**Background**

University and school laboratories want to show how a prosthetic robotic hand works. Finished prostheses hide their workings and cost too much for a bench that students share. A makerspace will build a left hand on a forearm, with a turning wrist, to order for single laboratories: about 20 a year. It has to be a cheap product, and cost weighs heavily in every choice.

**Goals**

- An adult-sized hand, 150 to 200 mm from wrist to middle fingertip.
- Five digits, each driven separately, that settle round objects of different shapes and go from flat to fist within 1 s.
- Standing free on a bench, the hand grips and holds a full drinks can, 66 mm in diameter and 0.35 kg.
- The straight middle finger pushes with 5 N at its tip for a moment.
- The wrist turns through at least 80 degrees and holds against a momentary twist of 1.78 N m.
- Students can watch the finger drives at work. Staff can replace what wears in a finger's drive within one lesson, with hand tools.

**Constraints**

- At most 550 mm high with the fingers open, to fit the laboratory's shelves.
- At most 0.95 kg with its controller, without the power supply.
- Drives run from the laboratory's 7.2 V, 10 A bench supply and draw about 61 W at most.
- Students program it on the laboratory's own microcontroller board (68.6 x 53.4 mm, fed by USB) and a breadboard (55 x 83 mm). Both lie beside the arm and must stay accessible.
- One hand-operated control stops all drives.
- Used indoors, dry, at room temperature, in lessons with repeated and sometimes long grips.
- Laboratories may later add covers to the forearm and the back of the hand, and a longer set of drives. Fixings for these should be there from the start.

# The design

**What the hand has to do**

The hardest finger case is 5 N at the middle fingertip. The load acts 75 mm from the knuckle, so the knuckle needs 0.38 N m. The can weighs 3.4 N. The wrist must hold 1.78 N m. At 20 a year nothing can carry a mould, so shapes have to come straight from general machines.

**1. Motors in the forearm, lines to the fingers**

A motor at each joint loses: even a slim servo measures 30 x 10 x 32 mm, and a finger is 11 to 16 mm wide. Rods would have to cross a turning wrist. I use two lines per digit, a flexor and an extensor, both on one servo. The servo fixes only the line's length, so the joints share the bend and settle round the object.

**2. Five slim servos under the wrist**

Standard 55 g servos would add 5 x 29 = 145 g and bring the unit to about 926 + 145 = 1071 g, over the limit. Slim 26 g servos at 10.3 mm pitch fit one bed with a body 57 mm wide, open to the front where students can see them.

- Ring radius: the middle flexor lies 5.2 mm from the knuckle pin, so the finger needs 72 N. Friction of 0.15 over 180 degrees of bends raises that to 116 N at the ring. A servo stalls at 0.9 N m: a 7 mm ring gives 129 N, an 8 mm ring only 113 N. A 5 mm ring would need 314 of the servo's 320 degrees for a fist; 7 mm needs 224.
- The extensor pays out at 6 mm radius, in its own groove. Cams in the joints are shaped to take up that length.
- The line is 0.8 mm braided polyethylene, which bears 400 N knotted, three times the pull.
- Bed and rings are PETG because they sit against warm servos. Five stalled lines pull 643 N; the bed's top rail passes this to the wrist housing over about 57 x 3.9 mm, at 2.9 MPa.

| Digit | Stalled torque at straight knuckle | Push at tip |
|---|---|---|
| Thumb | 0.36 N m | 7.8 N |
| Index | 0.48 N m | 6.8 N |
| Middle | 0.42 N m | 5.5 N |
| Ring | 0.31 N m | 5.0 N |
| Little | 0.28 N m | 5.5 N |

Rated values are a third of these.

**3. A geared wrist with a hollow middle**

A servo directly on the wrist axis gives 0.98 N m and blocks the lines' path. Beside the axis, with 11 teeth driving 20, it gives 0.98 x 20/11 = 1.78 N m, and its 180 degrees become 99. The lines rise through a fixed spindle with a 9 mm bore, close to the axis, so turning the wrist hardly changes their length.

- They arrive at a slant. A fixed fairlead of 10 mm radius turns them upright and takes up to 643 x 2 sin 15° = 333 N of side pull, which would otherwise load the wheel's bearing.
- The wheel runs on the 13.3 mm spindle inside its teeth, and its hub runs in the cover above them.
- A PTFE washer takes the lines' downward pull at 643 N / 289 mm² = 2.2 MPa.

**4. A palm that folds**

A rigid palm would keep ring and little finger beside the others. Their two palm sections turn instead on one diagonal M8 bolt, from 20 degrees behind the palm's plane to 10 before it. The thumb block swings 70 degrees on its own bolt. The same lines move these hinges, so no drives are added. Heels on the lugs end each swing.

The palm stands on the flat tops of two clevis ears. A turned steel spacer fills the gap on the wrist bolt, so that the bolt squeezes the plastic and does not bend it. The bolt is drawn to only 1.2 N m, about 750 N, because an M8's usual torque would crush the prints.

**5. Finger joints**

A grooved tongue runs in a fork on an M3 screw with a lock nut. Flexor mouths are rounded to 3 mm radius through 50 degrees, so the line never bends over an edge. Square back corners stop each joint within 3 degrees of straight. Each line ends in a loose cap, woven through eyes and hitched, so tension is set by hand.

The palm, the caps and the fingers' palm sides are to carry a brushed coat of synthetic rubber, 0.3 mm thick and not in the model yet, since bare plastic has no margin on a can in a long grip. Thicker pads have no room: in the fist the ring finger's cap stops about 0.7 mm from its palm section.

**6. Foot and forearm**

With a 166 mm hand, the shelf leaves 384 mm for forearm and wrist; they take 293. The can's centre hangs 39 mm before the shell's rim plane, so the foot reaches 56 mm forward. The shell has a 2.6 mm wall and thicker rims, and carries posts, bosses and catches for later covers and drives.

On that foot alone the empty arm would tip backward at 7 degrees, or with 0.4 N at a fingertip; bench instruments usually have to stand 10 degrees. Two crossed bars, printed in one with the foot, serve as outriggers and reach 87 mm to each side and 77 mm to front and back.

- Empty, the arm weighs 6.5 N, centred about 6 mm behind the rim plane and 226 mm up. The back edge is 71 mm away: 17 degrees, or 6.5 x 71/456 = 1.0 N at the tip.
- With the can it is 9.9 N, 10 mm before the rim plane and 270 mm up. The front edge is 67 mm away: 14 degrees, or 9.9 x 67/456 = 1.5 N. With the wrist fully turned, the nearer side edge is 73 mm away.

**7. Power, leads and boards**

- Five finger servos at 1.3 A and the wrist servo at 2 A draw 8.5 A stalled: 61 W at 7.2 V.
- A driver board gives each servo a resettable fuse and a current shunt. It stands behind the bed and reaches below it, so plugs and screws are free from the front.
- One three-core lead enters through the shell wall, where a tie takes its strain. A cord switch in the supply lead stops all six drives.
- A thermal cut-out on the back of each servo breaks the red core of its lead at 50 °C, whatever the software does.
- Controller and breadboard sit in open trays on a separate plate, 12 mm clear of the outriggers. The plate ends at the trays and is cut out under them: 45 g, where a whole one with a margin would weigh 73 g.

**How each family is made**

- 32 different plastic shapes: filament printing, in PLA except bed and rings. Pivot holes and the cover's and wheel's large bearing bores are drilled afterwards, for a closer fit than printing gives.
- Palm, sections and links: printed on their backs. The rubber is brushed on before assembly, with joints and line mouths masked.
- Rings, pinion, wheel and line guide: fine layers.
- Spacer: turned from free-cutting steel and blackened.
- Board plate: laser-cut MDF, painted.
- Driver board: two-layer FR4.
- Bought: servos and their hexagon hubs, thermal cut-outs, washer, screws, nuts, lines, plugs, switch. The M8 bolts are cut from longer part-threaded ones, so at the palm's hinges the lugs turn almost wholly on plain shank.

**Order of assembly**

1. Screw the foot to the lower shell and glue on the upper shell.
2. Fit servos, hubs and rings to the bed, stick a cut-out on each servo, and screw the bed into the shell.
3. Fit wrist servo, its cut-out, line guide and pinion to the housing. Join wheel, washer and clevis through the cover, then close the drum with the servo at mid travel.
4. Glue the drum to the shell. Slide in the driver board and plug in the servos.
5. Pin the digits together, pin index and middle finger to the palm and bolt on the other three with their blocks. Stand the hand on the clevis, insert the spacer and draw the bolt.
6. Knot and thread the lines, fit the caps and set the tension.
7. Mount the bench boards, connect them and set the travel limits.

For service, a new line threads through with the wrist closed.

**Check against the brief**

- Hand length: met, 166 mm, within 150 to 200.
- Height: met, 459 mm to the cap; loose line tails reach about 495, under the 550 allowed.
- Mass: open. By their volumes the drawn pieces come to 823 g, with prints at 0.8 g/cm³; 165 g of this is the bench unit. Leads, the driver board's small parts and the rubber add about 40 g, and shells and drum another 63 g if their thin walls print solid: 823 + 40 + 63 = 926 g, which leaves 24 g. To be weighed.
- Separate digits: met by one servo per digit. That they settle round different shapes isn't shown, since friction can hold a joint back; to be tried on several objects.
- Fist within 1 s: 224/545 = 0.41 s unloaded; to be tested under load.
- 5 N at the middle fingertip: 5.5 N stalled, by calculation; 1.8 N at rated torque. To be tested with the foot clamped.
- Can: at a third of stall the four fingers press with 7.6 N, which holds 4.6 N at a friction of 0.3 on two sides, against 3.4 N. Eased to a quarter in a long grip, bare plastic would have no margin left. With the rubber coat, at a friction of 0.6, to be measured on a can, that quarter holds 5.7 x 2 x 0.6 = 6.8 N. To be tested.
- Wrist: travel met, 99 degrees against 80. Holding 1.78 N m needs the foot clamped, since the free-standing arm would turn on the bench, and it equals the geared servo's stall torque, with no margin: that torque has to be measured, and the printed teeth are to be tested at it.
- Power: met, 8.5 A of the supply's 10 A, and the 61 W allowed.
- Stop, access to the boards, visible drives and fixings for later covers and drives: met, by one switch for all six servos, open trays, an open forearm, and two bosses and two catches for its cover, six screw holes in the back of the hand and two posts for longer drives.
- Line or servo change within a lesson: to be tested. For a servo the whole bed has to come out, with all ten lines slackened. Spare servos come with their cut-out wired in.
- Repeated grips: life not shown; lines, joints and gears need a cycling test, and the PLA a creep test under a held grip.
- Cost: not costed. Parts and hours have to be priced for 20 a year, and the makerspace asked for its limit.

Weak spots, all still open:

- The arm is tall and light. Even with its outriggers, about 1 N from outside at a fingertip tips it, so it must be clamped to push on anything fixed. The model has no clamp yet, and the makerspace has still to say whether laboratories can clamp the foot.
- With all fingers stalled, washer friction takes about 0.1 x 643 N x 11.5 mm = 0.74 N m of the wrist's drive torque. That leaves 1.04 N m; whether this is enough for turning in a full grip is another question for the makerspace.
- Servo temperature depends on the driver's software, still to be written, which must end each stall after 1 s. The cut-outs work without it, at 50 °C to begin with; the right trip temperature has to be found by test, so that the PLA round the servos stays below the 60 °C or so at which it softens. A servo that is cut off lets go of what it holds, and moves again once it has cooled, so the stop switch must be thrown before anyone reaches in. The software must also keep such a servo still until someone restarts it.

**Toppling, hot servos and a slipping can**

The model that follows has the outriggers and the cut-outs; the rubber coat still has to be added. None of the three has been tried, and the driver's software is not written. All this holds up the release: no arm goes to a laboratory until it has stood a tilt of 10 degrees with and without a can, its cut-outs have been tried on stalled servos, and the coated hand has held a can through a long grip.

design.py (build123d, millimetres) builds the pieces and their assembly, and ends with product, the parts list, where each made piece names the folder of its shop programs. Its other words: bodies: what moves as one, the first standing still; joins: how the copies of a body hold; joints: a tree, each at 0 in the pose drawn; stops: copies that meet at the end of a range; couples: gears, screws, belts and cables; cables: drawn only; order: each copy with the way it comes from, and how far; show: about six seconds of the product at work; slack: loose by nature, but captive; beside: lies by the product; yearly: how many are made in a year; spec: the ratings, loads, sizes and flows of such a product; drives: what moves each axis; tools: tool points with their payload. Part 1 of 3:

FILE: design.py
"""A printed left hand, worked by ten lines, on an open forearm with a turning wrist, and its bench controller."""

from collections import namedtuple
from functools import cache
from math import acos, atan2, copysign, cos, degrees, exp, hypot, pi, radians, sin, tan

from build123d import *


ADD, CUT, KEEP = Mode.ADD, Mode.SUBTRACT, Mode.INTERSECT
PLAY, LEAD_IN = 0.3, 0.4  # between printed faces that move; chamfer at the mouth of a bore
FULL = 2.5  # how full the ovals are: 2 is an ellipse
PILOT = {2.2: 1.7, 2.5: 1.9, 2.9: 2.3, 3: 2.3}  # for screws that cut their own thread
CLEAR = {2: 2.3, 2.2: 2.5, 2.5: 2.8, 2.9: 3.2, 3: 3.3, 8: 8.4}
PITCH, NIP = 2.54, 0.03  # of headers and the breadboard; how much a plug is tight in its socket

# Foot and forearm shell; the open rim lies in y = 0
FOOT_T, FOOT_FRONT, FOOT_R = 5, 56, 1.5
OUTRIGGER_L, OUTRIGGER_W, OUTRIGGER_LEAN = 210, 16, 41  # two crossed bars, measured between the middles of their round ends; with them the arm stands a tilt of 10 degrees
SEAM_Z, SHELL_TOP = 105, 195
SHELL_ROWS = [(FOOT_T, 40, 36), (52, 49, 40.5), (82, 52.5, 41.5), (SEAM_Z, 49.5, 40), (150, 42.5, 35), (SHELL_TOP, 34.5, 30.5)]  # z, half width, depth
SHELL_WALL, RIM_W, RIM_D, REBATE_W, REBATE_D = 2.6, 5.5, 5, 2.2, 1.5
FOOT_BLOCKS, FOOT_POSTS = [(-30, 17), (30, 17)], [(-19, 29), (7, 31.5)]
SEAM_PEGS, PEG_D, PEG_H, SEAM_RIB = [(-44.8, 5.5), (44.8, 5.5), (5, 36), (-17, 35)], 3, 4, 3
PEG_SLOT, PEG_ROOM = 0.6, 0.6  # the rim pegs locate the upper shell in a hole and a slot so much longer; the back ones have this room (ISO 273 coarse)
SPARE_POSTS = [(19, 30, 71), (-28, 27, 64)]  # take the long servo bed of a full arm
COVER_BOSS_X, COVER_BOSS_Z, CATCH_X, CATCH_Z = 44, 52, 37, 131  # take the cover of a full arm
LEAD_HOLE_Y, LEAD_HOLE_Z, LEAD_HOLE_D, LEAD_SEAT_X, CORE_D = 11.5, 162, 6.5, -34.6, 1.8
SPIGOT_H, SPIGOT_T, LEDGE_H = 4, 2, 9

SLIM_L, SLIM_W, SLIM_H, SLIM_AXIS = 30, 10, 32, 9  # case; output from the case's middle
SLIM_EARS, SLIM_HOLES, SLIM_EAR_T, SLIM_UP = 41, 36, 1.5, 8.7  # the case's top stands SLIM_UP above the ears
SLIM_SPLINE_D, SLIM_SPLINE_H, SLIM_TORQUE, SLIM_SPEED, SLIM_TRAVEL = 4, 4.2, 0.9, 545, 320  # N m stalled, degrees a second, degrees
SLIM_TEETH, SPLINE_PLAY = 20, 0.05  # horn and hub slide on their splines by hand
HORN_AF, HORN_GAP, HORN_TOP = 8, 0.6, 5.4
HEAT_SWITCH, HEAT_SWITCH_Z = (6.5, 15, 3), (170.5, 205)  # thermal cut-outs on the backs of the finger servos and of the wrist servo
LINE_D, LINE_FRICTION, KNOT_D = 0.8, 0.15, 2.2  # braided polyethylene that bears 400 N knotted; on printed plastic and plain steel

# Ring pulleys, with heights above the case; each pair of sizes is the extensor's and the flexor's
RING_D, RING_TOP, RING_FLANK = 16.8, 8.6, 0.75  # a groove's upper flank rises RING_FLANK a millimetre
RING_LINE_R, RING_GROOVES = (6, 7), ((5, 6), (1.4, 3.1))  # the flexor's groove takes two turns side by side
RING_EYE_R, RING_EYE_D, RING_EYE_ANGLE = 6.5, 1.2, 14
RING_WRAP, RING_SIDES = 290, (-1, -1, 1, 1, 1)  # degrees of extensor on the ring with the digit open; the side on which each flexor leaves, thumb first

# Servo bed, so that it takes all five drives
BED_W, BED_BOTTOM, BED_Z, BED_TOP, BED_BACK, SERVO_PITCH = 57, 152.8, 173.5, SHELL_TOP - 0.1, -3, 10.3
BED_FRONT = BED_BACK - SLIM_UP
BED_SCREW_X, BED_WING_T, BED_PILOT = 31.5, 3, 1.9

# Driver board, in its own x and y; it reaches below the servos, so that its plugs, screws and test pads are free from the front
DRIVER_W, DRIVER_H, DRIVER_T, DRIVER_Y, DRIVER_Z = 55, 34, 1.6, 24, 145
DRIVER_HOLES, DRIVER_HOLE_D, DRIVER_RIBS, DRIVER_LEDGE = [(-23, 3), (24.5, -10)], 2.4, (-19, 11), 1
SERVO_HEADERS = [(-6.6 + 5 * k, -9.5) for k in range(6)]  # middle pins
TERMINAL_AT, CAPACITOR_AT = (-23, -7.8), (-14.3, -12)
TERMINAL_PITCH, CAPACITOR_PITCH, HEADER_TIP, PLUG_TOP = 3.5, 3.5, 8.5, 16.5
PLUG_SIZE, PLUG_KEY, PLUG_SEAT, SHROUD_WALL, SHROUD_H = (2.6, 7.8), 0.8, 2.5, 0.8, 9  # JR servo plug; its two bevelled edges are its key

# Wrist drum
MID_Y = 3  # the middle plane of drum and hand
DRUM_TOP, DRUM_EDGE = 262.5, 1.2
DECK_Z, DECK_T, DRUM_WALL = 222, 4, 2.5  # housing and cover meet at the deck
DRUM_ROWS = {SHELL_TOP: (33.5, 25), DECK_Z: (31.7, 24.2), DRUM_TOP: (28.5, 22.5)}  # half width, half depth
ROOF_T, TAB_W, TAB_T, TAB_H, TAB_SCREW_Z, TAB_ANGLES = 6.4, 10, 4.5, 11, 215, (62, 118, 180)
BREAST_Y = -10.8  # the housing is solid before this, and the bed's whole top rail bears on it
LINE_ENTRIES = [(-17.2, -21.5), (-13.2, -5.5), (-6.5, 2.5), (13.2, 5.5), (17.2, 20)]  # x of extensor and flexor in its lower face, thumb first
DECK_HOLE_X, DECK_HOLE_PITCH, DECK_HOLE_ROWS = -1.5, 1.8, (-19.1, -16.8)  # from these rows the lines run straight past the servo into the spindle

# Wrist servo of the standard size, and the gears
SERVO_L, SERVO_W, SERVO_UP, SERVO_DOWN, SERVO_AXIS = 40.4, 20, 10, 26.7, 10.1
SERVO_EARS, SERVO_EAR_T, SERVO_HOLES, SERVO_COLLAR = 54.5, 2.5, (49.5, 10), 1.6
SERVO_BOSS_H = 4.5  # under the deck; the pilot holes run right through
SPLINE_D, SPLINE_TEETH, SPLINE_TOP, SERVO_TORQUE, SERVO_SPEED = 5.9, 25, 15.4, 0.98, 300
MODULE, PINION_TEETH, WHEEL_TEETH, SHIFT, BACKLASH = 1.125, 11, 20, 0.3, 0.24
PINION_ADDENDUM, WHEEL_ADDENDUM, TOOTH_LEAD = 0.9, 1, 1  # the ends that meet as the drum is closed are bevelled by TOOTH_LEAD
ROOT_FLARE = (0.15, 0.6)  # how much of each gap the roots fill, half way down and at the floor
ROLL_X, GEAR_Z, GEAR_TOP = -4, 242.9, 258.3
PINION_X = ROLL_X + MODULE * (PINION_TEETH + WHEEL_TEETH) / 2
SERVO_X = PINION_X + SERVO_AXIS - SERVO_L / 2
HUB_D, HUB_FLATS, HUB_BORE, HUB_TOP, BEARING_PLAY = 18.3, 15.5, 10, 274.9, 0.2  # the bores are drilled, and run greased
SPINDLE_D, SPINDLE_BORE, SPINDLE_TOP, SPINDLE_ROOT = 13.3, 9, 260, (1.2, 2)  # fixed and hollow; the wheel runs on it. Its root is a cone, so wide and high
THROAT_Z, FAIRLEAD_R, FAIRLEAD_TURN, FAIRLEAD_FLARE = 248, 10, 42, 2.3  # below the throat its bore curves toward the deck's holes, and widens to each side
LINE_TURN = 30  # degrees of that curve that the lines lie on
OUTLET_D, OUTLET_H = 12, 4  # the hub's rounded mouth
HEX_AF, HEX_Z, HEX_H = 12, SERVO_UP + SERVO_COLLAR + 0.4, 4.5  # the bought hub on the servo's spline
PINION_HUB_D, PINION_HUB_TOP, PINION_STUB_D, PINION_STUB_H, PINION_SCREW_Z = 18.5, 239.8, 8.7, 2.7, 250
GUIDE_SCREWS, GUIDE_SEAT, GUIDE_LUG = [(-17, -13.6), (16, -13.6), (-2, 15.5)], 8.5, 8  # the last is in a lug at the back
GUIDE_ENDS, GUIDE_BACK, FUNNEL = (-24, 22), 12.5, (12.2, 3)  # the funnel's half axes on the deck
BUNDLE_PITCH = 0.8  # of the lines, side by side in the spindle

# Clevis; it turns on a PTFE washer, which takes the pull of all the lines
WASHER_BORE, WASHER_T = 19, 1
NECK_D, NECK_Z, CLEVIS_Z, CLEVIS_TOP, CLEVIS_SCREW_Z, CLEVIS_SEAT = 27, DRUM_TOP + WASHER_T, 266.5, 278.4, 270.5, 14.7
CLEVIS_ROWS = [(CLEVIS_Z, -20.5, 17.5, 14.5, 4.5), (CLEVIS_TOP, -22, 19.5, 15.5, 6)]  # z, left, right, half depth, corner
CLEVIS_EARS, EAR_R, HUB_FIT = [(-22, -16), (13.5, 19.5)], 1, 0.1
SPACER_D, SPACER_BORE, SPACER_FLANGE_D, SPACER_FLANGE_T, SPACER_EDGE = 10, 8.2, 13, 1.5, 0.3  # on the wrist bolt, between the left lug and the right ear

# Palm, in x and the height above its wrist face
PALM_Z, PALM_T, PALM_EDGE, KNUCKLE_BEVEL, KNUCKLE_LAND = 293, 18, 0.6, 3, 8  # the bevel begins KNUCKLE_LAND before the pin
PALM_LUGS, BOLT_DROP, LUG_L, LUG_R = [(-16, -9), (19.5, 26)], 7, 14, 6  # the lugs end clear of the clevis
SPACER_L = CLEVIS_EARS[1][0] - PALM_LUGS[0][1]
HINGE_GAP, HINGE_R, PIVOT_HOLE = 7.3, 6.5, 8.2  # from a palm bolt to the wall beside it; the lugs' round; the drilled holes in palm and lugs
STOP_HEEL = (HINGE_GAP - 0.1, 4.5)  # where a lug's stop begins: out from the bolt, and along the wall
DIAGONAL_AT, DIAGONAL_LEAN, DIAGONAL_L, DIAGONAL_EAR, DIAGONAL_BOLT = (31, 17.3), 41, 56.7, 6.5, 71
POCKET_AT, POCKET_LEAN, POCKET_L, POCKET_OUT, THUMB_SEAT, THUMB_BOLT = (-26.7, 14), 7, 29.5, 8.2, 4, 42
WRIST_BOLT, NUT_AF, NUT_T = 55, 13, 4
BOLTS, BOLT_THREAD = {"Wrist": (65, WRIST_BOLT), "Diagonal": (90, DIAGONAL_BOLT), "Thumb": (60, THUMB_BOLT)}, 28  # as bought and as cut: lugs and lines run on the plain shank
NUT_WALL = 2.4  # before the two nuts in the back of the palm
PALM_HEEL, PALM_WAIST, DIAGONAL_TIP = -33.2, 4.4, [(6.7, -DIAGONAL_EAR), (8.4, 2 - DIAGONAL_EAR), (10.5, 0)]
PALM_NOTCH = [(-18.2, 69.5), (-24.5, 69)]  # between index and middle finger
SECTION_BACK, SECTION_RANGE, THUMB_RANGE, WINDOW = 20, 30, 70, 6.2  # the sections swing from behind the palm's plane, and stop before the ring finger reaches the middle one
LITTLE_LUGS, RING_LUGS = (PLAY, 4.8, 21.5, 26.5), (26.5 + PLAY, 31.5, 50.5, DIAGONAL_L - PLAY)  # along the diagonal bolt
LITTLE_SHOULDER, RING_SHOULDER, RING_STEP = (26.4, 50.5), (21.4, 54), (7.2, 63)
BLOCK_LUGS = (PLAY, 5.5, 24, POCKET_L - PLAY)
SADDLE_D = 11.4  # behind the thumb's bolt; wrapping it, the extensor takes what the ring pays out
BACK_PILOTS = {"palm": [(-14.5, 4), (21, 4), (-23.5, 64)], "ring": [(17, 55.5)], "little": [(36.5, 42)], "thumb": [(-15, 9)]}  # for the back covers of a full hand
BLOCK_CREST, BLOCK_BEVEL = [(-8.1, POCKET_L - PLAY), (-24.5, 13.4), (-19.5, 6.5), (-10, PLAY)], 2.8
COLLAR_AT, COLLAR_LEAN, COLLAR_TWIST, COLLAR_H = (-19.5, 23), 44, 25, 6
MOUTH_X, MOUTH_PITCH, MOUTH_Y, CHANNEL_D, SPARE_D = -6.7, 3.8, 4.7, 2.5, 2  # fifteen channel mouths
WINDOW_SLOPES = {"thumb": (0.5, 0.3), "ring": (0.2, 0.4), "little": (0.2, 0.4)}  # of the channels along a palm bolt, before its window and beyond it
CHANNEL_WAYS = {  # through the palm
    "thumb": [(-9.5, 12), (-15, 24)],
    "index": [(-8.5, 20), (-21.8, 51)],
    "middle": [(-3.5, 18), (-14.5, 47), (-17.9, 60), (-15.5, 69.5)],
    "ring": [(1.8, 16), (-2.5, 36)],
    "little": [(9.5, 8), (12, 16.5)],
}

# Digits. at: the knuckle, with the palm laid flat; lean: toward the thumb; lengths: pin to pin, and to the tip;
# widths: at each pin and the tip; radii: of the lugs at each pin; backs: from the pins to each link's back; fuller: added on the palm side;
# pins: the screws' lengths; arms: from each pin to the taut flexor; bends: degrees that the flexor turns from its ring to the straight knuckle
Digit = namedtuple("Digit", "at lean lengths widths radii backs ranges bulge fuller pins arms bends")
DIGITS = {
    "thumb": Digit(None, 0, (29, 13.5), (20, 19, 19), (7.5, 7), (8.5, 8.5), (80, 80), 2, 1, (20, 20), (4.7, 3.7), 200),
    "index": Digit((-34.7, 84.7), 7, (33, 21.5, 12), (15.5, 14, 13, 12.5), (7, 6.3, 5.8), (8, 7.3, 6.8), (90, 90, 70), 0.8, 0, (18, 16, 16), (5.2, 3.7, 3.5), 130),
    "middle": Digit((-10.9, 87.5), 4, (35.5, 22, 14.5), (16, 15, 14, 13.5), (7, 6.5, 6), (8.5, 7.7, 7.2), (90, 90, 70), 0.8, 0, (18, 16, 16), (5.2, 3.7, 3.5), 180),
    "ring": Digit((15, 77), -2, (29, 18.5, 11), (14.5, 13.5, 12.5, 12.5), (6.2, 6, 5.6), (7.5, 7, 6.6), (90, 90, 70), 0.6, 0, (16, 16, 16), (4.4, 3.7, 3.5), 230),
    "little": Digit((33.8, 63), -5, (22.5, 16, 9.5), (13, 12, 11.5, 11.5), (5.6, 5.4, 5.2), (7, 6.6, 6.5), (90, 90, 70), 0.5, 0, (16, 14, 14), (3.7, 3.5, 3.5), 200),
}
PIN_HOLE, FORK_HOLE, PIN_SEAT_D, PIN_LENGTHS = 3.3, 3.1, 6.2, (14, 16, 18, 20)
PIN_NUT_AF, PIN_NUT_T, PIN_END = 5.5, 4, 0.3  # the pin ends PIN_END beyond its lock nut
NUT_BOSS_D, NUT_POCKET = 8.4, 1.8  # each nut has a wall so high all round
LINE_HOLE, LINE_MOUTH, GROOVE_W, GROOVE_ROOM = 1.8, (2.35, 0.8), 2.4, 1.7  # a hole's flared mouth, across and deep; room behind the extensor
LIP_R, LIP_TURN, WRIST_LIP_TURN = 3, 50, 25  # a mouth's radius, and through how many degrees it turns: at the hinges, and in the palm's wrist face
LIP_DEPTH = LIP_R * sin(radians(LIP_TURN))
LIP_INSET = 0.5  # a flexor's passage lies so much nearer the pin than its arm, which leaves a wall before the rounded mouth
CAM_SHARE = 0.38  # a tongue's cam is so much of its radius long: the extensor then takes what the ring pays out
PAD_H, TONGUE_EDGE, BAND_W, BAND_H = 0.5, 0.6, 1.2, 0.25  # the band runs round the middle of each first and second link
CAP_W, CAP_D, CAP_T, CAP_R, CAP_EYE_X, CAP_EYE_Y = 18, 15, 6.5, 5.5, 5, 3
CAP_NOTCH_D, CAP_NOTCH = 7, 1  # the waist in its long sides

# Bench controller
PLATE_X, PLATE_Y, PLATE_T, PLATE_R = (28, 168), (-184, -89), 6, 2  # clear of the outriggers
PLATE_WINDOWS = 46, (44, 28)  # width, and depths under breadboard and controller; they save weight
BREAD_W, BREAD_L, BREAD_T, BREAD_AT, BREAD_HOLE = 55, 83, 8.5, (60, -132.5), 0.9
TRAY_WALL, TRAY_FLOOR, TRAY_H, TRAY_NOSE, TRAY_SCREWS = 1.6, 3, 9, 7, [(x, y) for x in (-18, 18) for y in (-30, 30)]
UNO_L, UNO_W, UNO_T, UNO_AT = 68.6, 53.4, 1.6, (109, -104)
UNO_HOLES = [(14, 2.5), (66.1, 7.6), (66.1, 35.5), (15.3, 50.7)]
UNO_HEADERS = {"power": (27.9, 2.5, 8), "analogue": (50.8, 2.5, 6), "upper": (18.8, 50.8, 10), "lower": (45.7, 50.8, 8)}  # first pin, pins
UNO_HEADER_H, UNO_USB_Y = 8.5, 38.1
UNO_BUTTON, UNO_SMALL_PARTS = (5.5, 49), [(47, 15), (23, 33.5), (22, 25), (8.5, 37.5), (11, 28)]
HOLDER_H, HOLDER_SCREWS = 6.5, [(12, 26.7), (56, 26.7)]
JUMPER_H, JUMPER_PIN = 12, 5.5
INLINE_AT, FERRITE_AT, SWITCH_AT = (7, -67), (92, 92), (278, -44)

HAND = Location((0, MID_Y, PALM_Z))
DIAGONAL = Location((DIAGONAL_AT[0], 0, DIAGONAL_AT[1]), (0, -DIAGONAL_LEAN, 0))  # z along the bolt, x out of the palm
POCKET = Location((POCKET_AT[0], 0, POCKET_AT[1]), (0, -POCKET_LEAN, 0))  # z along the thumb's bolt, x into the palm
COLLAR = Location((COLLAR_AT[0], 0, COLLAR_AT[1]), (0, -COLLAR_LEAN, 0)) * Rot(0, 0, COLLAR_TWIST)
SECTIONS = HAND * DIAGONAL * Rot(0, 0, SECTION_BACK) * DIAGONAL.inverse()
DRIVER = Location((0, DRIVER_Y, DRIVER_Z), (90, 0, 0))
BREAD = Location((*BREAD_AT, PLATE_T + TRAY_FLOOR))
HOLDER = Location((*UNO_AT, PLATE_T), (0, 0, -90))
UNO = HOLDER * Pos(0, 0, HOLDER_H)


# Features that many pieces share


def at(place, *point):
    """A point of a placed frame, in the frame around it."""
    return (place * Pos(*point)).position


def flat(place, x, z):
    """The same in the palm's outline."""
    point = at(place, x, 0, z)
    return point.X, point.Z


def way(place, *direction):
    return at(place, *direction) - place.position


def block(xs, ys, zs, mode=ADD, place=Location()):
    with Locations(place * Pos(sum(xs) / 2, sum(ys) / 2, sum(zs) / 2)):
        Box(*(abs(b - a) for a, b in (xs, ys, zs)), mode=mode)


def rod(start, end, d, mode=ADD, end_d=None):
    """A cylinder from start to end, or a cone if end_d is given."""
    run = Vector(end) - Vector(start)
    with Locations(Plane(origin=start, z_dir=run)):
        base = (Align.CENTER, Align.CENTER, Align.MIN)
        if end_d is None:
            Cylinder(d / 2, run.length, align=base, mode=mode)
        else:
            Cone(d / 2, end_d / 2, run.length, align=base, mode=mode)


def bore(start, end, d, lead=LEAD_IN):
    """A hole with a lead-in at its start."""
    along = (Vector(end) - Vector(start)).normalized()
    rod(start, end, d, CUT)
    rod(Vector(start) - along * 0.1, Vector(start) + along * (lead + 0.1), d + 2 * lead + 0.2, CUT, d - 0.2)


def countersink(start, end, d):
    """The hole for a countersunk wood screw of size d, whose head lies at start."""
    along = (Vector(end) - Vector(start)).normalized()
    rod(start, end, CLEAR[d], CUT)
    rod(Vector(start) - along, Vector(start) + along * d * 0.5, 2 * d + 2, CUT, d)


def spline_teeth(d, count, zs, mode):
    """The grooves of a servo's shaft (CUT), or the teeth that enter them (ADD)."""
    play = SPLINE_PLAY * (mode == ADD)
    with Locations((0, 0, sum(zs) / 2)):
        with PolarLocations(d / 2, count):
            Box(d / 10 - 2 * play, d / 16 - play, zs[1] - zs[0], mode=mode)


def hexagon_hub(across, zs, spline_d, teeth, spline_top, screw):
    """A bought hub for a servo's spline."""
    with BuildPart() as hub:
        with BuildSketch(Plane.XY.offset(zs[0])):
            RegularPolygon(across / 2, 6, major_radius=False, rotation=30)
            Circle(screw / 2 + 0.1, mode=CUT)
        extrude(amount=zs[1] - zs[0])
        rod((0, 0, zs[0]), (0, 0, spline_top), spline_d + SPLINE_PLAY, CUT)
        spline_teeth(spline_d, teeth, (zs[0], spline_top), ADD)
    return hub.part


def hexagon_socket(across, zs, screw):
    """Cuts the socket by which such a hub drives the piece in work."""
    bottom, seat = zs
    with BuildSketch(Plane.XY.offset(bottom)) as socket:
        RegularPolygon(across / 2, 6, major_radius=False, rotation=30)
    extrude(socket.sketch, amount=seat - bottom, mode=CUT)
    rod((0, 0, bottom), (0, 0, bottom + across / 10), 1.18 * across, CUT, across - 0.2)
    for length, rise in ((across, 0.3), (CLEAR[screw], 0.6)):  # a slot and a square, so that the seat prints as short bridges
        block((-length / 2, length / 2), (-CLEAR[screw] / 2, CLEAR[screw] / 2), (seat, seat + rise), CUT)


def channel(path, d=CHANNEL_D):
    """A round passage along a path, to be cut from a piece."""
    sections = []
    for t in levels(0, 1, 6 + round(path.length / 5)):
        with BuildSketch(Plane(origin=path @ t, x_dir=Vector(0, 1, 0).cross(path % t), z_dir=path % t)) as section:
            Circle(d / 2)
        sections.append(section.sketch)
    return loft(sections, mode=Mode.PRIVATE)


def mouth_plane(point, heading):
    """At the end of a passage: z out of it, and y toward the back of the hand."""
    return Plane(origin=point, x_dir=Vector(0, 1, 0).cross(heading), z_dir=heading)


def bell(plane, turn=LIP_TURN):
    """A channel's mouth, rounded all round, to be cut from a piece."""
    r = CHANNEL_D / 2
    with BuildSketch(Plane(plane.location * Plane.XZ.location)) as section:
        with BuildLine():
            rim = CenterArc((r + LIP_R, 0), LIP_R, 180 - turn, turn) @ 0
            Polyline(rim, (rim.X, rim.Y + r), (0, rim.Y + r), (0, 0), (r, 0))
        make_face()
    return revolve(section.sketch, Axis(plane.origin, plane.z_dir), mode=Mode.PRIVATE)


def elbow(plane, d):
    """A flexor's mouth at a finger joint, to be cut from a piece: it curves toward the palm side, so that the line leaves it on a tangent at every angle of the joint."""
    with BuildSketch(plane) as section:
        Circle(d / 2)
    return revolve(section.sketch, Axis(plane.origin - plane.y_dir * (LIP_R + d / 2), plane.x_dir), LIP_TURN + 15, mode=Mode.PRIVATE)


def oval_point(a, b, angle):
    c, s = cos(radians(angle)), sin(radians(angle))
    return a * copysign(abs(c) ** (2 / FULL), c), b * copysign(abs(s) ** (2 / FULL), s)


def oval_ray(a, b, angle):
    """Where the ray at that angle meets the oval, once the oval is scaled to a circle."""
    c, s = cos(radians(angle)), sin(radians(angle))
    reach = (abs(c) ** FULL + abs(s) ** FULL) ** (-1 / FULL)
    return a * c * reach, b * s * reach


def oval(a, b, z, y=0):
    with BuildSketch(Plane((0, y, z))) as sketch:
        with BuildLine():
            Spline([oval_ray(a, b, 90 + 15 * k) for k in range(24)], periodic=True)
        make_face()
    return sketch.sketch


def ellipse(plane, a, b):
    with BuildSketch(plane) as sketch:
        Ellipse(a, b)
    return sketch.sketch


def outline(points, plane=Plane.XZ):
    with BuildSketch(plane) as sketch:
        with BuildLine():
            Polyline(points, close=True)
        make_face()
    return sketch.sketch


# Foot and forearm shell


def shell_size(z):
    """Half width and depth at z, on a smooth curve through the rows."""
    k = min(max(sum(row[0] <= z for row in SHELL_ROWS) - 1, 0), len(SHELL_ROWS) - 2)
    before, low, high, after = (SHELL_ROWS[min(max(k + j, 0), len(SHELL_ROWS) - 1)] for j in (-1, 0, 1, 2))
    h = high[0] - low[0]
    t = (z - low[0]) / h
    slope = lambda p, q, i: h * (q[i] - p[i]) / (q[0] - p[0])
    return [(1 + 2 * t) * (1 - t) ** 2 * low[i] + t * (1 - t) ** 2 * slope(before, high, i) + t * t * (3 - 2 * t) * high[i] + t * t * (t - 1) * slope(low, after, i) for i in (1, 2)]


def arch(a, b, start):
    """Points of the back half of an oval, from y = start on the right round to the left."""
    first = degrees(start / b)
    return [oval_ray(a, b, first + (180 - 2 * first) * k / 12) for k in range(13)]


def shell_section(z):
    """The wall at z, with a bead and the cover's rebate at each rim."""
    a, b = shell_size(z)
    outer, inner = arch(a, b, REBATE_D), arch(a - SHELL_WALL, b - SHELL_WALL, RIM_D + 3)
    rim = [outer[0], (a - REBATE_W, outer[0][1]), (a - REBATE_W, 0), (a - RIM_W, 0), (a - RIM_W, RIM_D), inner[0]]
    with BuildSketch(Plane.XY.offset(z)) as sketch:
        with BuildLine():
            Spline(outer)
            Polyline([(-x, y) for x, y in rim])
            Spline(inner[::-1])
            Polyline(rim[::-1])
        make_face()
    return sketch.sketch


def shell_room(z, inset, front=-6):
    """All that lies inside the shell at z, inset from its skin."""
    points = arch(*(size - inset for size in shell_size(z)), 0)
    with BuildSketch(Plane.XY.offset(z)) as sketch:
        with BuildLine():
            Spline(points)
            Polyline(points[-1], (points[-1][0], front), (points[0][0], front), points[0])
        make_face()
    return sketch.sketch


def levels(low, high, count=7):
    return [low + (high - low) * k / (count - 1) for k in range(count)]


def make_foot():
    with BuildPart() as foot:
        extrude(shell_room(FOOT_T, 0, -FOOT_FRONT), amount=FOOT_T, dir=(0, 0, -1))
        fillet(foot.edges().filter_by(Axis.Z).group_by(Axis.Y)[0], FOOT_R)
        with BuildSketch():
            for lean in (-OUTRIGGER_LEAN, OUTRIGGER_LEAN):
                SlotCenterToCenter(OUTRIGGER_L, OUTRIGGER_W, rotation=lean)
        extrude(amount=FOOT_T)
        for x, y in FOOT_BLOCKS + FOOT_POSTS:
            countersink((x, y, PLAY), (x, y, FOOT_T), 3)
    return foot.part


def make_lower_shell():
    with BuildPart() as fittings:
        for x, y in FOOT_BLOCKS:
            with Locations(Location((x * 1.05, y * 1.05, FOOT_T), (0, 0, copysign(58, -x)))):
                Box(17, 11, 12, align=(Align.CENTER, Align.CENTER, Align.MIN))
        for x, y in FOOT_POSTS:
            rod((x, y, FOOT_T), (x, y, FOOT_T + 9), 7)
            rod((x, y, FOOT_T + 9), (x, y, FOOT_T + 15), 7, end_d=1.5)
            block((x - 1.5, x + 1.5), (y, y + 8), (FOOT_T, FOOT_T + 12))
        for x, y, z in SPARE_POSTS:
            rod((x, y, z), (x, y + 14, z), 6)
            extrude(outline([(y + 0.5, z), (y + 14, z), (y + 14, z - 17), (y + 0.5, z - 2.8)], Plane.YZ.offset(x)), amount=1.2, both=True)
        for side in (-1, 1):
            x, z = side * COVER_BOSS_X, COVER_BOSS_Z
            extrude(outline([(x + side * 4, z - 13), (x - side * 3.5, z - 3), (x - side * 3.5, z + 3), (x + side * 4, z + 13)], Plane.XZ.offset(-0.5)), amount=8, dir=(0, 1, 0))
        for x, y in SEAM_PEGS:
            rod((x, y, SEAM_Z - 2), (x, y, SEAM_Z), 6.5)
            rod((x, y, SEAM_Z - 2), (x, y, SEAM_Z - 6), 6.5, end_d=1)
        loft([shell_room(z, SHELL_WALL / 2) for z in levels(FOOT_T, SEAM_Z)], mode=KEEP)
    with BuildPart() as shell:
        loft([shell_section(z) for z in levels(FOOT_T, SEAM_Z)])
        add(fittings.part)
        for x, y in SEAM_PEGS:
            rod((x, y, SEAM_Z), (x, y, SEAM_Z + PEG_H - LEAD_IN), PEG_D)
            rod((x, y, SEAM_Z + PEG_H - LEAD_IN), (x, y, SEAM_Z + PEG_H), PEG_D, end_d=PEG_D - 2 * LEAD_IN)
        for x, y in FOOT_BLOCKS + FOOT_POSTS:
            rod((x, y, FOOT_T), (x, y, FOOT_T + 8.5), PILOT[3], CUT)
        for x, y, z in SPARE_POSTS:
            rod((x, y, z), (x, y + 6, z), PILOT[2.9], CUT)
        for side in (-1, 1):
            rod((side * COVER_BOSS_X, -1, COVER_BOSS_Z), (side * COVER_BOSS_X, 7, COVER_BOSS_Z), PILOT[2.9], CUT)
    return shell.part


def peg_slot(peg, z, more):
    with BuildSketch(Plane((*peg, z))) as sketch:
        SlotCenterToCenter(PEG_SLOT, PEG_D + PLAY + 2 * more)
    return sketch.sketch


def make_upper_shell():
    a, b = (size - DRUM_WALL - PLAY / 2 for size in DRUM_ROWS[SHELL_TOP])
    with BuildPart() as fittings:
        block((-60, 60), (RIM_D + 4, 60), (SEAM_Z, SEAM_Z + SEAM_RIB))
        extrude(shell_room(SEAM_Z, SHELL_WALL + 2.4), amount=SEAM_RIB, dir=(0, 0, 1), mode=CUT)
        block((-60, 60), (RIM_D + 4, 60), (SHELL_TOP - LEDGE_H, SHELL_TOP))  # the ledge under the drum
        loft([oval(a + 6, b + 7, SHELL_TOP - LEDGE_H - 1, MID_Y), oval(a - SPIGOT_T - 0.5, b - SPIGOT_T - 0.5, SHELL_TOP, MID_Y)], mode=CUT)
        for x, y in SEAM_PEGS:
            rod((x, y, SEAM_Z), (x, y, SEAM_Z + PEG_H + 3), 6.5)
        for side in (-1, 1):  # lugs for the servo bed
            inner = BED_SCREW_X - 3.5
            extrude(outline([(side * x, BED_Z + z) for x, z in ((inner, 4), (44, 4), (44, -20), (inner, -4))], Plane.XZ.offset(-BED_BACK)), amount=10, dir=(0, 1, 0))
        for x, y in DRIVER_HOLES:
            rod(at(DRIVER, x, y, 0), at(DRIVER, x, y, -12), 5.4)
        for x in DRIVER_RIBS:  # the board stands on their ledges, and they back it under terminal and plugs
            rib = [(14, 10), (0, 10), (0, -0.2), (-DRIVER_LEDGE, -0.2), (-DRIVER_LEDGE, -1.4), (14, -14)]
            extrude(outline([(DRIVER_Y + y, DRIVER_Z - DRIVER_H / 2 + z) for y, z in rib], Plane.YZ.offset(x)), amount=1.2, both=True)
        for side in (-1, 1):
            catch = [(CATCH_X, 1), (CATCH_X + 10, 1), (CATCH_X + 10, -11), (CATCH_X, -1)]
            extrude(outline([(side * x, CATCH_Z + z) for x, z in catch], Plane.XZ.offset(1 - RIM_D)), amount=5, dir=(0, 1, 0))
        rod((LEAD_SEAT_X, LEAD_HOLE_Y, LEAD_HOLE_Z), (LEAD_SEAT_X - 4, LEAD_HOLE_Y, LEAD_HOLE_Z), 10, end_d=18)  # the lead's tie bears here
        loft([shell_room(z, SHELL_WALL / 2) for z in levels(SEAM_Z, SHELL_TOP)], mode=KEEP)
    with BuildPart() as spigot:
        loft([oval(a, b, SHELL_TOP, MID_Y), oval(a - LEAD_IN, b - LEAD_IN / 2, SHELL_TOP + SPIGOT_H, MID_Y)])
        extrude(oval(a - SPIGOT_T, b - SPIGOT_T, SHELL_TOP, MID_Y), amount=SPIGOT_H, dir=(0, 0, 1), mode=CUT)
        block((-60, 60), (RIM_D + 5, 60), (SHELL_TOP, SHELL_TOP + SPIGOT_H), KEEP)
    with BuildPart() as shell:
        loft([shell_section(z) for z in levels(SEAM_Z, SHELL_TOP)])
        add(fittings.part)
        add(spigot.part)
        located, slotted, *free = SEAM_PEGS
        floor = SEAM_Z + PEG_H + 0.5
        for peg in (located, *free):
            bore((*peg, SEAM_Z), (*peg, floor), PEG_D + (PEG_ROOM if peg in free else PLAY))
        loft([peg_slot(slotted, z, more) for z, more in ((SEAM_Z, LEAD_IN), (SEAM_Z + LEAD_IN, 0), (floor, 0))], ruled=True, mode=CUT)
        for side in (-1, 1):
            rod((side * BED_SCREW_X, BED_BACK, BED_Z), (side * BED_SCREW_X, BED_BACK + 8, BED_Z), PILOT[2.9], CUT)
        for x, y in DRIVER_HOLES:
            rod(at(DRIVER, x, y, 0), at(DRIVER, x, y, -5.8), PILOT[2.2], CUT)
        bore((LEAD_SEAT_X - 6.4, LEAD_HOLE_Y, LEAD_HOLE_Z), (LEAD_SEAT_X, LEAD_HOLE_Y, LEAD_HOLE_Z), LEAD_HOLE_D, 3)
    return shell.part


def make_lead_tie():
    with BuildPart() as tie:  # drawn tight round the lead's three cores, and too large for the hole in the wall
        with BuildSketch(Plane.YZ):
            SlotCenterToCenter(2 * (CORE_D + 0.1), CORE_D + 2)
            SlotCenterToCenter(2 * (CORE_D + 0.1), CORE_D, mode=CUT)
        extrude(amount=2.5)
        block((0, 4.4), (-2.2, 2.2), (CORE_D / 2 + 0.4, CORE_D / 2 + 3.9))
    return tie.part


# Finger drives


def servo_place(k):
    """The output of finger servo k: z along the shaft from the case's top, x toward the nearer end."""
    up = 1 - 2 * (k % 2)
    return Location(((k - 2) * SERVO_PITCH, BED_FRONT, BED_Z + up * SLIM_AXIS), (90, 0, 90 * up))


def line_entry(k, flexor):
    """Where a line of digit k enters the wrist housing, in the plane of its groove."""
    return Vector(LINE_ENTRIES[k][flexor], BED_FRONT - sum(RING_GROOVES[flexor]) / 2, SHELL_TOP)


def line_side(k, flexor):
    return RING_SIDES[k] * (1 if flexor else -1)


def line_leaves(k, flexor):
    """The angle round ring k, from the right over the top, at which a line leaves it for the wrist."""
    reach = line_entry(k, flexor) - servo_place(k).position
    return degrees(atan2(reach.Z, reach.X) - line_side(k, flexor) * acos(RING_LINE_R[flexor] / hypot(reach.X, reach.Z)))


def round_ring(k, angle):
    return Location(servo_place(k).position, (90, 0, angle))


def ring_angle(k):
    """The angle of the middle between the ring's two eyes, with the digit open."""
    return round(line_leaves(k, False)) + RING_SIDES[k] * (RING_WRAP + RING_EYE_ANGLE)


def ring_place(k):
    return round_ring(k, ring_angle(k))


EAR_HOLES = [(end * SLIM_HOLES / 2 - SLIM_AXIS, 0) for end in (-1, 1)]
RING_EYES = [(RING_EYE_R * cos(radians(RING_EYE_ANGLE)), side * RING_EYE_R * sin(radians(RING_EYE_ANGLE))) for side in (-1, 1)]


def make_servo_bed():
    """The lines pull the cases against its top rail, and that against the wrist housing."""
    half, window = BED_W / 2, (4 * SERVO_PITCH + SLIM_W + PLAY, SLIM_L + PLAY)
    with BuildPart() as bed:
        with BuildSketch(Plane.XZ.offset(-BED_BACK)):
            with Locations((0, (BED_BOTTOM + BED_TOP) / 2)):
                RectangleRounded(BED_W, BED_TOP - BED_BOTTOM, 1)
            with Locations((0, BED_Z - PLAY / 3)):
                Rectangle(*window, mode=CUT)
        extrude(amount=SLIM_UP)
        chamfer(bed.faces().sort_by(Axis.Y)[-1].inner_wires().edges(), LEAD_IN)
        extrude(outline([(BED_FRONT - 1, BED_BOTTOM + 3), (BED_FRONT - 1, BED_BOTTOM - 1), (BED_FRONT + 3, BED_BOTTOM - 1)], Plane.YZ), amount=BED_W, both=True, mode=CUT)
        for side in (-1, 1):
            block((side * (half - 1), side * (BED_SCREW_X + 3.2)), (BED_BACK - BED_WING_T, BED_BACK), (BED_Z - 4, BED_Z + 4))
            rod((side * BED_SCREW_X, BED_BACK, BED_Z), (side * BED_SCREW_X, BED_FRONT, BED_Z), CLEAR[2.9], CUT)
        for k in range(5):
            for x, y in EAR_HOLES:
                rod(at(servo_place(k), x, y, -SLIM_UP), at(servo_place(k), x, y, 6 - SLIM_UP), BED_PILOT, CUT)
    return bed.part


def make_finger_servo_case():
    with BuildPart() as case:
        with BuildSketch():
            with Locations((-SLIM_AXIS, 0)):
                RectangleRounded(SLIM_L, SLIM_W, 1.2)
        extrude(amount=-SLIM_H)
        with BuildSketch(Plane.XY.offset(-SLIM_UP)):
            with Locations((-SLIM_AXIS, 0)):
                RectangleRounded(SLIM_EARS, SLIM_W - 1, 2)
            with Locations(EAR_HOLES):
                Circle(1.2, mode=CUT)
        extrude(amount=-SLIM_EAR_T)
        rod((0, 0, -2), (0, 0, 0), SLIM_SPLINE_D + 0.2, CUT)
        end = SLIM_L / 2 - SLIM_AXIS
        block((end - 1.5, end), (-2.2, 2.2), (2 - SLIM_H, 4 - SLIM_H), CUT)  # where the lead comes out
    return case.part


def make_finger_servo_output():
    with BuildPart() as output:
        rod((0, 0, -2), (0, 0, SLIM_SPLINE_H), SLIM_SPLINE_D)
        spline_teeth(SLIM_SPLINE_D, SLIM_TEETH, (HORN_GAP - 0.2, SLIM_SPLINE_H), CUT)
        rod((0, 0, 0), (0, 0, SLIM_SPLINE_H), 2, CUT)
    return output.part


def make_servo_horn():
    return hexagon_hub(HORN_AF, (HORN_GAP, HORN_TOP), SLIM_SPLINE_D, SLIM_TEETH, SLIM_SPLINE_H, 2)


def make_heat_switch():
    with BuildPart() as switch:
        Box(*HEAT_SWITCH, align=(Align.CENTER, Align.CENTER, Align.MIN))
    return switch.part


def make_ring_pulley():
    """Each line has a groove of its own, comes up through an eye, and ends in a stopper knot on the face."""
    rim, hole = RING_D / 2, CLEAR[2] / 2
    section = [(hole, HORN_GAP), (hole, RING_TOP), (rim, RING_TOP)]
    for line, (low, high) in zip(RING_LINE_R, RING_GROOVES):
        floor = line - LINE_D / 2
        section += [(rim, high + (rim - floor) * RING_FLANK), (floor, high), (floor, low), (rim, low)]
    with BuildPart() as ring:
        revolve(outline([*section, (rim, HORN_GAP)]), Axis.Z)
        hexagon_socket(HORN_AF + 0.1, (HORN_GAP, HORN_TOP), 2)
        for x, y in RING_EYES:
            rod((x, y, RING_GROOVES[True][0]), (x, y, RING_TOP), RING_EYE_D, CUT)
    return ring.part


# Driver board and its plugs


def driver_pins():
    """Each through hole of the board but the vias: x, y, diameter."""
    pins = [(x, y + k * PITCH, 1) for x, y in SERVO_HEADERS for k in (-1, 0, 1)]
    pins += [(TERMINAL_AT[0], TERMINAL_AT[1] + k * TERMINAL_PITCH, 1.2) for k in (-1, 0, 1)]
    pins += [(CAPACITOR_AT[0] + k * CAPACITOR_PITCH / 2, CAPACITOR_AT[1], 0.8) for k in (-1, 1)]
    return pins + [(x, y, DRIVER_HOLE_D) for x, y in DRIVER_HOLES]


def make_driver_board():
    with BuildPart() as board:
        with BuildSketch():
            Rectangle(DRIVER_W, DRIVER_H)
            for x, y, d in driver_pins():
                with Locations((x, y)):
                    Circle(d / 2, mode=CUT)
        extrude(amount=DRIVER_T)
    return board.part


def square_pins(pitch, places, zs, side=0.64, mode=ADD):
    for k in places:
        block((-side / 2, side / 2), (k * pitch - side / 2, k * pitch + side / 2), zs, mode)


def plug_section(room=0):
    with BuildSketch(Plane.XY.offset(PLUG_SEAT)) as sketch:
        Rectangle(*(size + 2 * room for size in PLUG_SIZE))
        chamfer(sketch.vertices().group_by(Axis.X)[-1], PLUG_KEY + room)
    return sketch.sketch


def make_servo_header():
    with BuildPart() as header:  # its shroud takes the plug one way round only
        with BuildSketch():
            Rectangle(*(size + 2 * SHROUD_WALL for size in PLUG_SIZE))
        extrude(amount=SHROUD_H)
        extrude(plug_section(0.1), amount=SHROUD_H, mode=CUT)
        chamfer(header.faces().sort_by(Axis.Z)[-1].inner_wires().edges(), PLAY)
        square_pins(PITCH, (-1, 0, 1), (-3, HEADER_TIP))
    return header.part


def make_servo_plug():
    with BuildPart() as plug:
        extrude(plug_section(), amount=PLUG_TOP - PLUG_SEAT)
        square_pins(PITCH, (-1, 0, 1), (PLUG_SEAT, HEADER_TIP), 0.64 - NIP, CUT)
        square_pins(PITCH, (-1, 0, 1), (HEADER_TIP, PLUG_TOP), 1.7, CUT)
    return plug.part


def make_power_terminal():
    with BuildPart() as terminal:
        extrude(outline([(-4.5, 0), (3.1, 0), (3.1, 6.5), (2, 9), (-2, 9), (-4.5, 5.5)]), amount=1.5 * TERMINAL_PITCH, both=True)
        square_pins(TERMINAL_PITCH, (-1, 0, 1), (-3.4, 0), 0.8)
        for y in (-TERMINAL_PITCH, 0, TERMINAL_PITCH):
            block((-4.5, 1), (y - 1.2, y + 1.2), (1.6, 4.6), CUT)
            rod((0, y, 7.5), (0, y, 9), 2.8, CUT)
    return terminal.part


# Wrist; its pieces have the drum's middle at y = 0


def drum(z, inset=0, level=None):
    return oval(*(size - inset for size in DRUM_ROWS[z]), z if level is None else level)


def tab_place(angle):
    """On the drum's skin at a closing screw, z outward and y up."""
    a, b = DRUM_ROWS[DECK_Z]
    x, y = oval_point(a, b, angle)
    normal = Vector(copysign(abs(x / a) ** (FULL - 1) / a, x), copysign(abs(y / b) ** (FULL - 1) / b, y), 0).normalized()
    return Plane(origin=(x, y, TAB_SCREW_Z), x_dir=Vector(0, 0, 1).cross(normal), z_dir=normal).location


def tabs(more, low, high, inset):
    """The cover's three tabs between two heights, grown by more, and trimmed to the drum."""
    with BuildPart() as part:
        for angle in TAB_ANGLES:
            block((-TAB_W / 2 - more, TAB_W / 2 + more), (low - TAB_SCREW_Z, high - TAB_SCREW_Z), (-DRUM_WALL - TAB_T - more, 0), place=tab_place(angle))
        extrude(drum(DECK_Z, inset, low), amount=high - low, dir=(0, 0, 1), mode=KEEP)
    return part.part


SERVO_SCREWS = [(SERVO_X - SERVO_HOLES[0] / 2, side * SERVO_HOLES[1] / 2) for side in (-1, 1)]  # the cover traps the other ear


def fairlead(turn):
    """Across the spindle's bore, so many degrees down its curve."""
    reach = FAIRLEAD_R + SPINDLE_BORE / 2
    return Location((ROLL_X, -reach, THROAT_Z), (-turn, 0, 0)) * Pos(0, reach, 0)


def in_bundle(k, flexor, turn):
    """Where a line of digit k lies against the front of that bore."""
    r = (SPINDLE_BORE - LINE_D) / 2 - 0.15
    angle = (2 * k + flexor - 5) * BUNDLE_PITCH / r
    return at(fairlead(turn), r * sin(angle), -r * cos(angle), 0)


@cache
def wrist_channel(k, flexor):
    """One long bend through the housing: it starts in line with the ring, and ends in line with the fairlead."""
    deck = Vector(DECK_HOLE_X + (2 * k + flexor - 4.5) * DECK_HOLE_PITCH, DECK_HOLE_ROWS[flexor], DECK_Z)
    first = way(round_ring(k, line_leaves(k, flexor)), 0, line_side(k, flexor), 0)
    last = (in_bundle(k, flexor, LINE_TURN) - deck).normalized()
    return Edge.make_spline([line_entry(k, flexor) - (0, MID_Y, 0) - first, deck + last], [first, last])


def servo_pocket(room, z):
    with BuildSketch(Plane((SERVO_X, 0, z))) as sketch:
        Rectangle(SERVO_L + 2 * room, SERVO_W + 2 * room)
    return sketch.sketch


def make_wrist_housing():
    under = DECK_Z - DECK_T
    with BuildPart() as hollow:
        loft([drum(SHELL_TOP, DRUM_WALL), drum(DECK_Z, DRUM_WALL - 0.2, DECK_Z - TAB_H - 2), drum(DECK_Z, DRUM_WALL - 0.1, under)], ruled=True)
        block((-40, 40), (BREAST_Y, -40), (SHELL_TOP, DECK_Z), CUT)
    with BuildPart() as housing:
        loft([drum(SHELL_TOP), drum(DECK_Z)])
        add(hollow.part, mode=CUT)
        for x, y in SERVO_SCREWS:
            rod((x, y, under - SERVO_BOSS_H), (x, y, under), 6)
            rod((x, y, under - SERVO_BOSS_H), (x, y, DECK_Z), PILOT[2.9], CUT)
        rod((*GUIDE_SCREWS[-1], under - 4), (*GUIDE_SCREWS[-1], under), 6)
        add(tabs(PLAY, under - 5, DECK_Z, DRUM_WALL), mode=CUT)
        loft([servo_pocket(0.25, under - 0.1), servo_pocket(0.25, DECK_Z - 2 * LEAD_IN), servo_pocket(0.25 + LEAD_IN, DECK_Z)], ruled=True, mode=CUT)
        block((SERVO_X, SERVO_X + SERVO_L / 2 + 3), (-2.5, 2.5), (under, DECK_Z), CUT)  # lets the servo's lead pass
        add([channel(wrist_channel(k, flexor), LINE_HOLE) for k in range(5) for flexor in (False, True)], mode=CUT)
        for x, y in GUIDE_SCREWS:
            rod((x, y, DECK_Z - 6), (x, y, DECK_Z), PILOT[2.2], CUT)
        for angle in TAB_ANGLES:
            countersink(at(tab_place(angle), 0, 0, 0), at(tab_place(angle), 0, 0, -4), 2.5)
    return housing.part


def make_wrist_cover():
    ceiling, floor = DRUM_TOP - ROOF_T, GEAR_TOP + PLAY
    with BuildPart() as cover:
        loft([drum(DECK_Z), drum(DRUM_TOP, -0.1, DRUM_TOP - DRUM_EDGE), drum(DRUM_TOP, DRUM_EDGE)], ruled=True)
        loft([drum(DECK_Z, DRUM_WALL), drum(DRUM_TOP, DRUM_WALL - 0.5, ceiling)], mode=CUT)
        add(tabs(0, DECK_Z, ceiling, 0) & loft([drum(DECK_Z, 1), drum(DRUM_TOP, 0.5, ceiling)], mode=Mode.PRIVATE))
        add(tabs(0, DECK_Z - TAB_H, DECK_Z, DRUM_WALL + 0.1))
        block((SERVO_X, 40), (-SERVO_W / 2 - PLAY, SERVO_W / 2 + PLAY), (DECK_Z, DECK_Z + SERVO_EAR_T + PLAY), CUT)  # the servo's outer ear lies in this notch
        for x, y in SERVO_SCREWS:
            rod((x, y, DECK_Z), (x, y, DECK_Z + 6), 6.4, CUT)
        for x, teeth, shift in ((ROLL_X, WHEEL_TEETH, -SHIFT), (PINION_X, PINION_TEETH, SHIFT)):  # the gears' upper ends
            rod((x, 0, ceiling), (x, 0, floor), MODULE * (teeth + 2 * shift + 3), CUT)
        bore((ROLL_X, 0, floor), (ROLL_X, 0, DRUM_TOP), HUB_D + BEARING_PLAY)
        bore((PINION_X, 0, floor), (PINION_X, 0, floor + PINION_STUB_H), PINION_STUB_D + PLAY)
        for angle in TAB_ANGLES:
            place, tip = tab_place(angle), DECK_Z - TAB_H - TAB_SCREW_Z
            rod(at(place, 0, 0, -2), at(place, 0, 0, -9), PILOT[2.5], CUT)
            lead_in = [(tip - 0.5, -DRUM_WALL - 1.5), (tip - 0.5, 0.5 - DRUM_WALL), (tip + 1.5, 0.5 - DRUM_WALL)]
            extrude(outline(lead_in, Plane(place * Plane.YZ.location)), amount=TAB_W / 2 + 1, both=True, mode=CUT)
    return cover.part


def make_wrist_servo_case():
    mid = SERVO_AXIS - SERVO_L / 2
    with BuildPart() as case:
        with BuildSketch(Plane.XY.offset(-SERVO_DOWN)):
            with Locations((mid, 0)):
                RectangleRounded(SERVO_L, SERVO_W, 1)
        extrude(amount=SERVO_UP + SERVO_DOWN)
        with BuildSketch():
            with Locations((mid, 0)):
                RectangleRounded(SERVO_EARS, SERVO_W, 1.6)
                with GridLocations(*SERVO_HOLES, 2, 2):
                    Circle(2.1, mode=CUT)
        extrude(amount=SERVO_EAR_T)
        for x, d in ((0, 13), (-8, 10)):
            rod((x, 0, SERVO_UP), (x, 0, SERVO_UP + SERVO_COLLAR), d)
        rod((0, 0, SERVO_UP - 0.4), (0, 0, SERVO_UP + SERVO_COLLAR), SPLINE_D + 0.3, CUT)
        block((SERVO_AXIS - 1.5, SERVO_AXIS), (-2.3, 2.3), (3 - SERVO_DOWN, 5 - SERVO_DOWN), CUT)  # where the lead comes out
    return case.part


def make_wrist_servo_output():
    with BuildPart() as output:
        rod((0, 0, SERVO_UP - 0.4), (0, 0, SPLINE_TOP), SPLINE_D)
        spline_teeth(SPLINE_D, SPLINE_TEETH, (HEX_Z - 0.2, SPLINE_TOP), CUT)
        rod((0, 0, SPLINE_TOP - 4.8), (0, 0, SPLINE_TOP), 3, CUT)
    return output.part


def make_servo_hub():
    return hexagon_hub(HEX_AF, (HEX_Z, HEX_Z + HEX_H), SPLINE_D, SPLINE_TEETH, SPLINE_TOP, 3)


def tip_radius(teeth, shift, addendum):
    return MODULE * (teeth / 2 + shift + addendum)

def gear_outline(teeth, shift, addendum, z, first):
    """Involute teeth of 20 degrees with flared roots; the first points along the angle first."""
    pitch = MODULE * teeth / 2
    base, tip, root = pitch * cos(radians(20)), tip_radius(teeth, shift, addendum), pitch - (1.25 - shift) * MODULE
    involute = lambda r: tan(acos(base / r)) - acos(base / r)
    half = lambda r: (MODULE * (pi / 2 + 2 * shift * tan(radians(20))) - BACKLASH / 2) / 2 / pitch + involute(pitch) - involute(r)
    polar = lambda r, angle: (r * cos(angle), r * sin(angle))
    knee, foot = (half(base) + share * (pi / teeth - half(base)) for share in ROOT_FLARE)
    with BuildSketch(Plane.XY.offset(z)) as sketch:
        with BuildLine():
            for k in range(teeth):
                mid, step = radians(first) + 2 * pi * k / teeth, 2 * pi / teeth
                rising, falling = ([polar(r, mid + side * half(r)) for r in levels(base, tip, 5)] for side in (-1, 1))
                ThreePointArc(polar(root, mid - foot), polar((root + base) / 2, mid - knee), rising[0])
                Spline(rising)
                Line(rising[-1], falling[-1])
                Spline(falling[::-1])
                ThreePointArc(falling[0], polar((root + base) / 2, mid + knee), polar(root, mid + foot))
                ThreePointArc(polar(root, mid + foot), polar(root - 0.1, mid + step / 2), polar(root, mid + step - foot))
        make_face()
    return sketch.sketch


def bevel_teeth(tip, z, inward):
    """Bevels the teeth's ends at z; the teeth run up (1) or down (-1) from there."""
    revolve(outline([(tip - TOOTH_LEAD, z), (tip + 1, z), (tip + 1, z + inward * (TOOTH_LEAD + 1))]), Axis.Z, mode=CUT)


def make_wrist_pinion():
    bottom, start, end = DECK_Z + HEX_Z, PINION_HUB_TOP, GEAR_TOP + PINION_STUB_H
    with BuildPart() as pinion:
        extrude(gear_outline(PINION_TEETH, SHIFT, PINION_ADDENDUM, start, 180), amount=GEAR_TOP - start, dir=(0, 0, 1))
        bevel_teeth(tip_radius(PINION_TEETH, SHIFT, PINION_ADDENDUM), GEAR_TOP, -1)
        rod((0, 0, bottom), (0, 0, start), PINION_HUB_D)
        rod((0, 0, GEAR_TOP), (0, 0, end - LEAD_IN), PINION_STUB_D)
        rod((0, 0, end - LEAD_IN), (0, 0, end), PINION_STUB_D, end_d=PINION_STUB_D - 2 * LEAD_IN)
        hexagon_socket(HEX_AF + PLAY, (bottom, bottom + HEX_H), 3)
        rod((0, 0, bottom), (0, 0, GEAR_TOP), CLEAR[3], CUT)
        rod((0, 0, PINION_SCREW_Z), (0, 0, end), 6, CUT)
    return pinion.part


def hub_section(more, z):
    with BuildSketch(Plane.XY.offset(z)) as sketch:
        Circle(HUB_D / 2 + more)
        Rectangle(HUB_FLATS + 2 * more, 2 * HUB_D, mode=KEEP)
    return sketch.sketch


def make_wrist_wheel():
    """It runs on the line guide's spindle for the width of its teeth, and its hub runs in the cover above them."""
    r, journal, outlet, shoulder = HUB_BORE / 2, (SPINDLE_D + BEARING_PLAY) / 2, (OUTLET_D / 2, HUB_TOP), SPINDLE_TOP + 1
    with BuildPart() as wheel:
        extrude(gear_outline(WHEEL_TEETH, -SHIFT, WHEEL_ADDENDUM, GEAR_Z, 180 / WHEEL_TEETH), amount=GEAR_TOP - GEAR_Z, dir=(0, 0, 1))
        bevel_teeth(tip_radius(WHEEL_TEETH, -SHIFT, WHEEL_ADDENDUM), GEAR_Z, 1)
        rod((0, 0, GEAR_TOP), (0, 0, NECK_Z - 0.1), HUB_D)
        extrude(hub_section(0, DRUM_TOP), amount=HUB_TOP - DRUM_TOP)
        chamfer(wheel.faces().sort_by(Axis.Z)[-1].edges(), PLAY)
        with BuildSketch(Plane.XZ):
            with BuildLine():
                lead_in = [(journal + SPINDLE_ROOT[0], GEAR_Z), (journal, GEAR_Z + SPINDLE_ROOT[1])]
                Polyline(outlet, (0, HUB_TOP), (0, GEAR_Z), *lead_in, (journal, shoulder), (r, shoulder + journal - r), (r, HUB_TOP - OUTLET_H))
                TangentArc((r, HUB_TOP - OUTLET_H), outlet, tangent=(0, 1))
            make_face()
        revolve(axis=Axis.Z, mode=CUT)
        rod((0, 0, CLEVIS_SCREW_Z), (0, HUB_D, CLEVIS_SCREW_Z), PILOT[2.9], CUT)
    return wheel.part


def make_line_guide():
    """A bulkhead over the servo, which the cover centres. Its fairlead turns the lines upright, so that their side pull stays off the wheel, and they rise through its spindle."""
    top, room, r, journal = GEAR_Z - PLAY, SERVO_W / 2 + PLAY, SPINDLE_BORE / 2, SPINDLE_D / 2
    axis, section, (lug_x, lug_y) = Axis((ROLL_X, 0, 0), (0, 0, 1)), Plane((ROLL_X, 0, 0), (1, 0, 0), (0, -1, 0)), GUIDE_SCREWS[-1]
    with BuildPart() as guide:
        loft([drum(DECK_Z, DRUM_WALL + 0.1), drum(DRUM_TOP, DRUM_WALL - 0.4, DRUM_TOP - ROOF_T)])
        block(GUIDE_ENDS, (-40, GUIDE_BACK), (DECK_Z, top), KEEP)
        block((lug_x - GUIDE_LUG / 2, lug_x + GUIDE_LUG / 2), (room, lug_y + GUIDE_LUG / 2), (DECK_Z, top))
        root = [(0, top), (journal + SPINDLE_ROOT[0], top), (journal, top + SPINDLE_ROOT[1])]
        revolve(outline([*root, (journal, SPINDLE_TOP - LEAD_IN), (journal - LEAD_IN, SPINDLE_TOP), (0, SPINDLE_TOP)], section), axis)
        block(GUIDE_ENDS, (-room, room), (DECK_Z, DECK_Z + SERVO_UP + PLAY), CUT)
        block((ROLL_X + 4, PINION_X), (-5.5, 5.5), (DECK_Z, DECK_Z + HEX_Z), CUT)  # the servo's collar
        rod((PINION_X, 0, DECK_Z), (PINION_X, 0, SPINDLE_TOP), PINION_HUB_D + 2 * PLAY, CUT)
        block((PINION_X, 40), (-PINION_HUB_D / 2, 40), (DECK_Z, top), CUT)
        curve = [ellipse(Plane(fairlead(turn)), r + FAIRLEAD_FLARE * (turn / FAIRLEAD_TURN) ** 2, r) for turn in levels(0, FAIRLEAD_TURN)]
        loft([ellipse(Plane((DECK_HOLE_X, sum(DECK_HOLE_ROWS) / 2, DECK_Z)), *FUNNEL), curve[-1]], mode=CUT)
        loft(curve, mode=CUT)
        with BuildSketch(section):
            with BuildLine():
                outlet = TangentArc((r, SPINDLE_TOP - 2), (r + PLAY, SPINDLE_TOP), tangent=(0, 1))
                Polyline(outlet @ 0, (r, THROAT_Z), (0, THROAT_Z), (0, SPINDLE_TOP), outlet @ 1)
            make_face()
        revolve(axis=axis, mode=CUT)
        for x, y in GUIDE_SCREWS:
            rod((x, y, DECK_Z), (x, y, top), CLEAR[2.2], CUT)
            rod((x, y, DECK_Z + GUIDE_SEAT), (x, y, top), 4.8, CUT)
    return guide.part
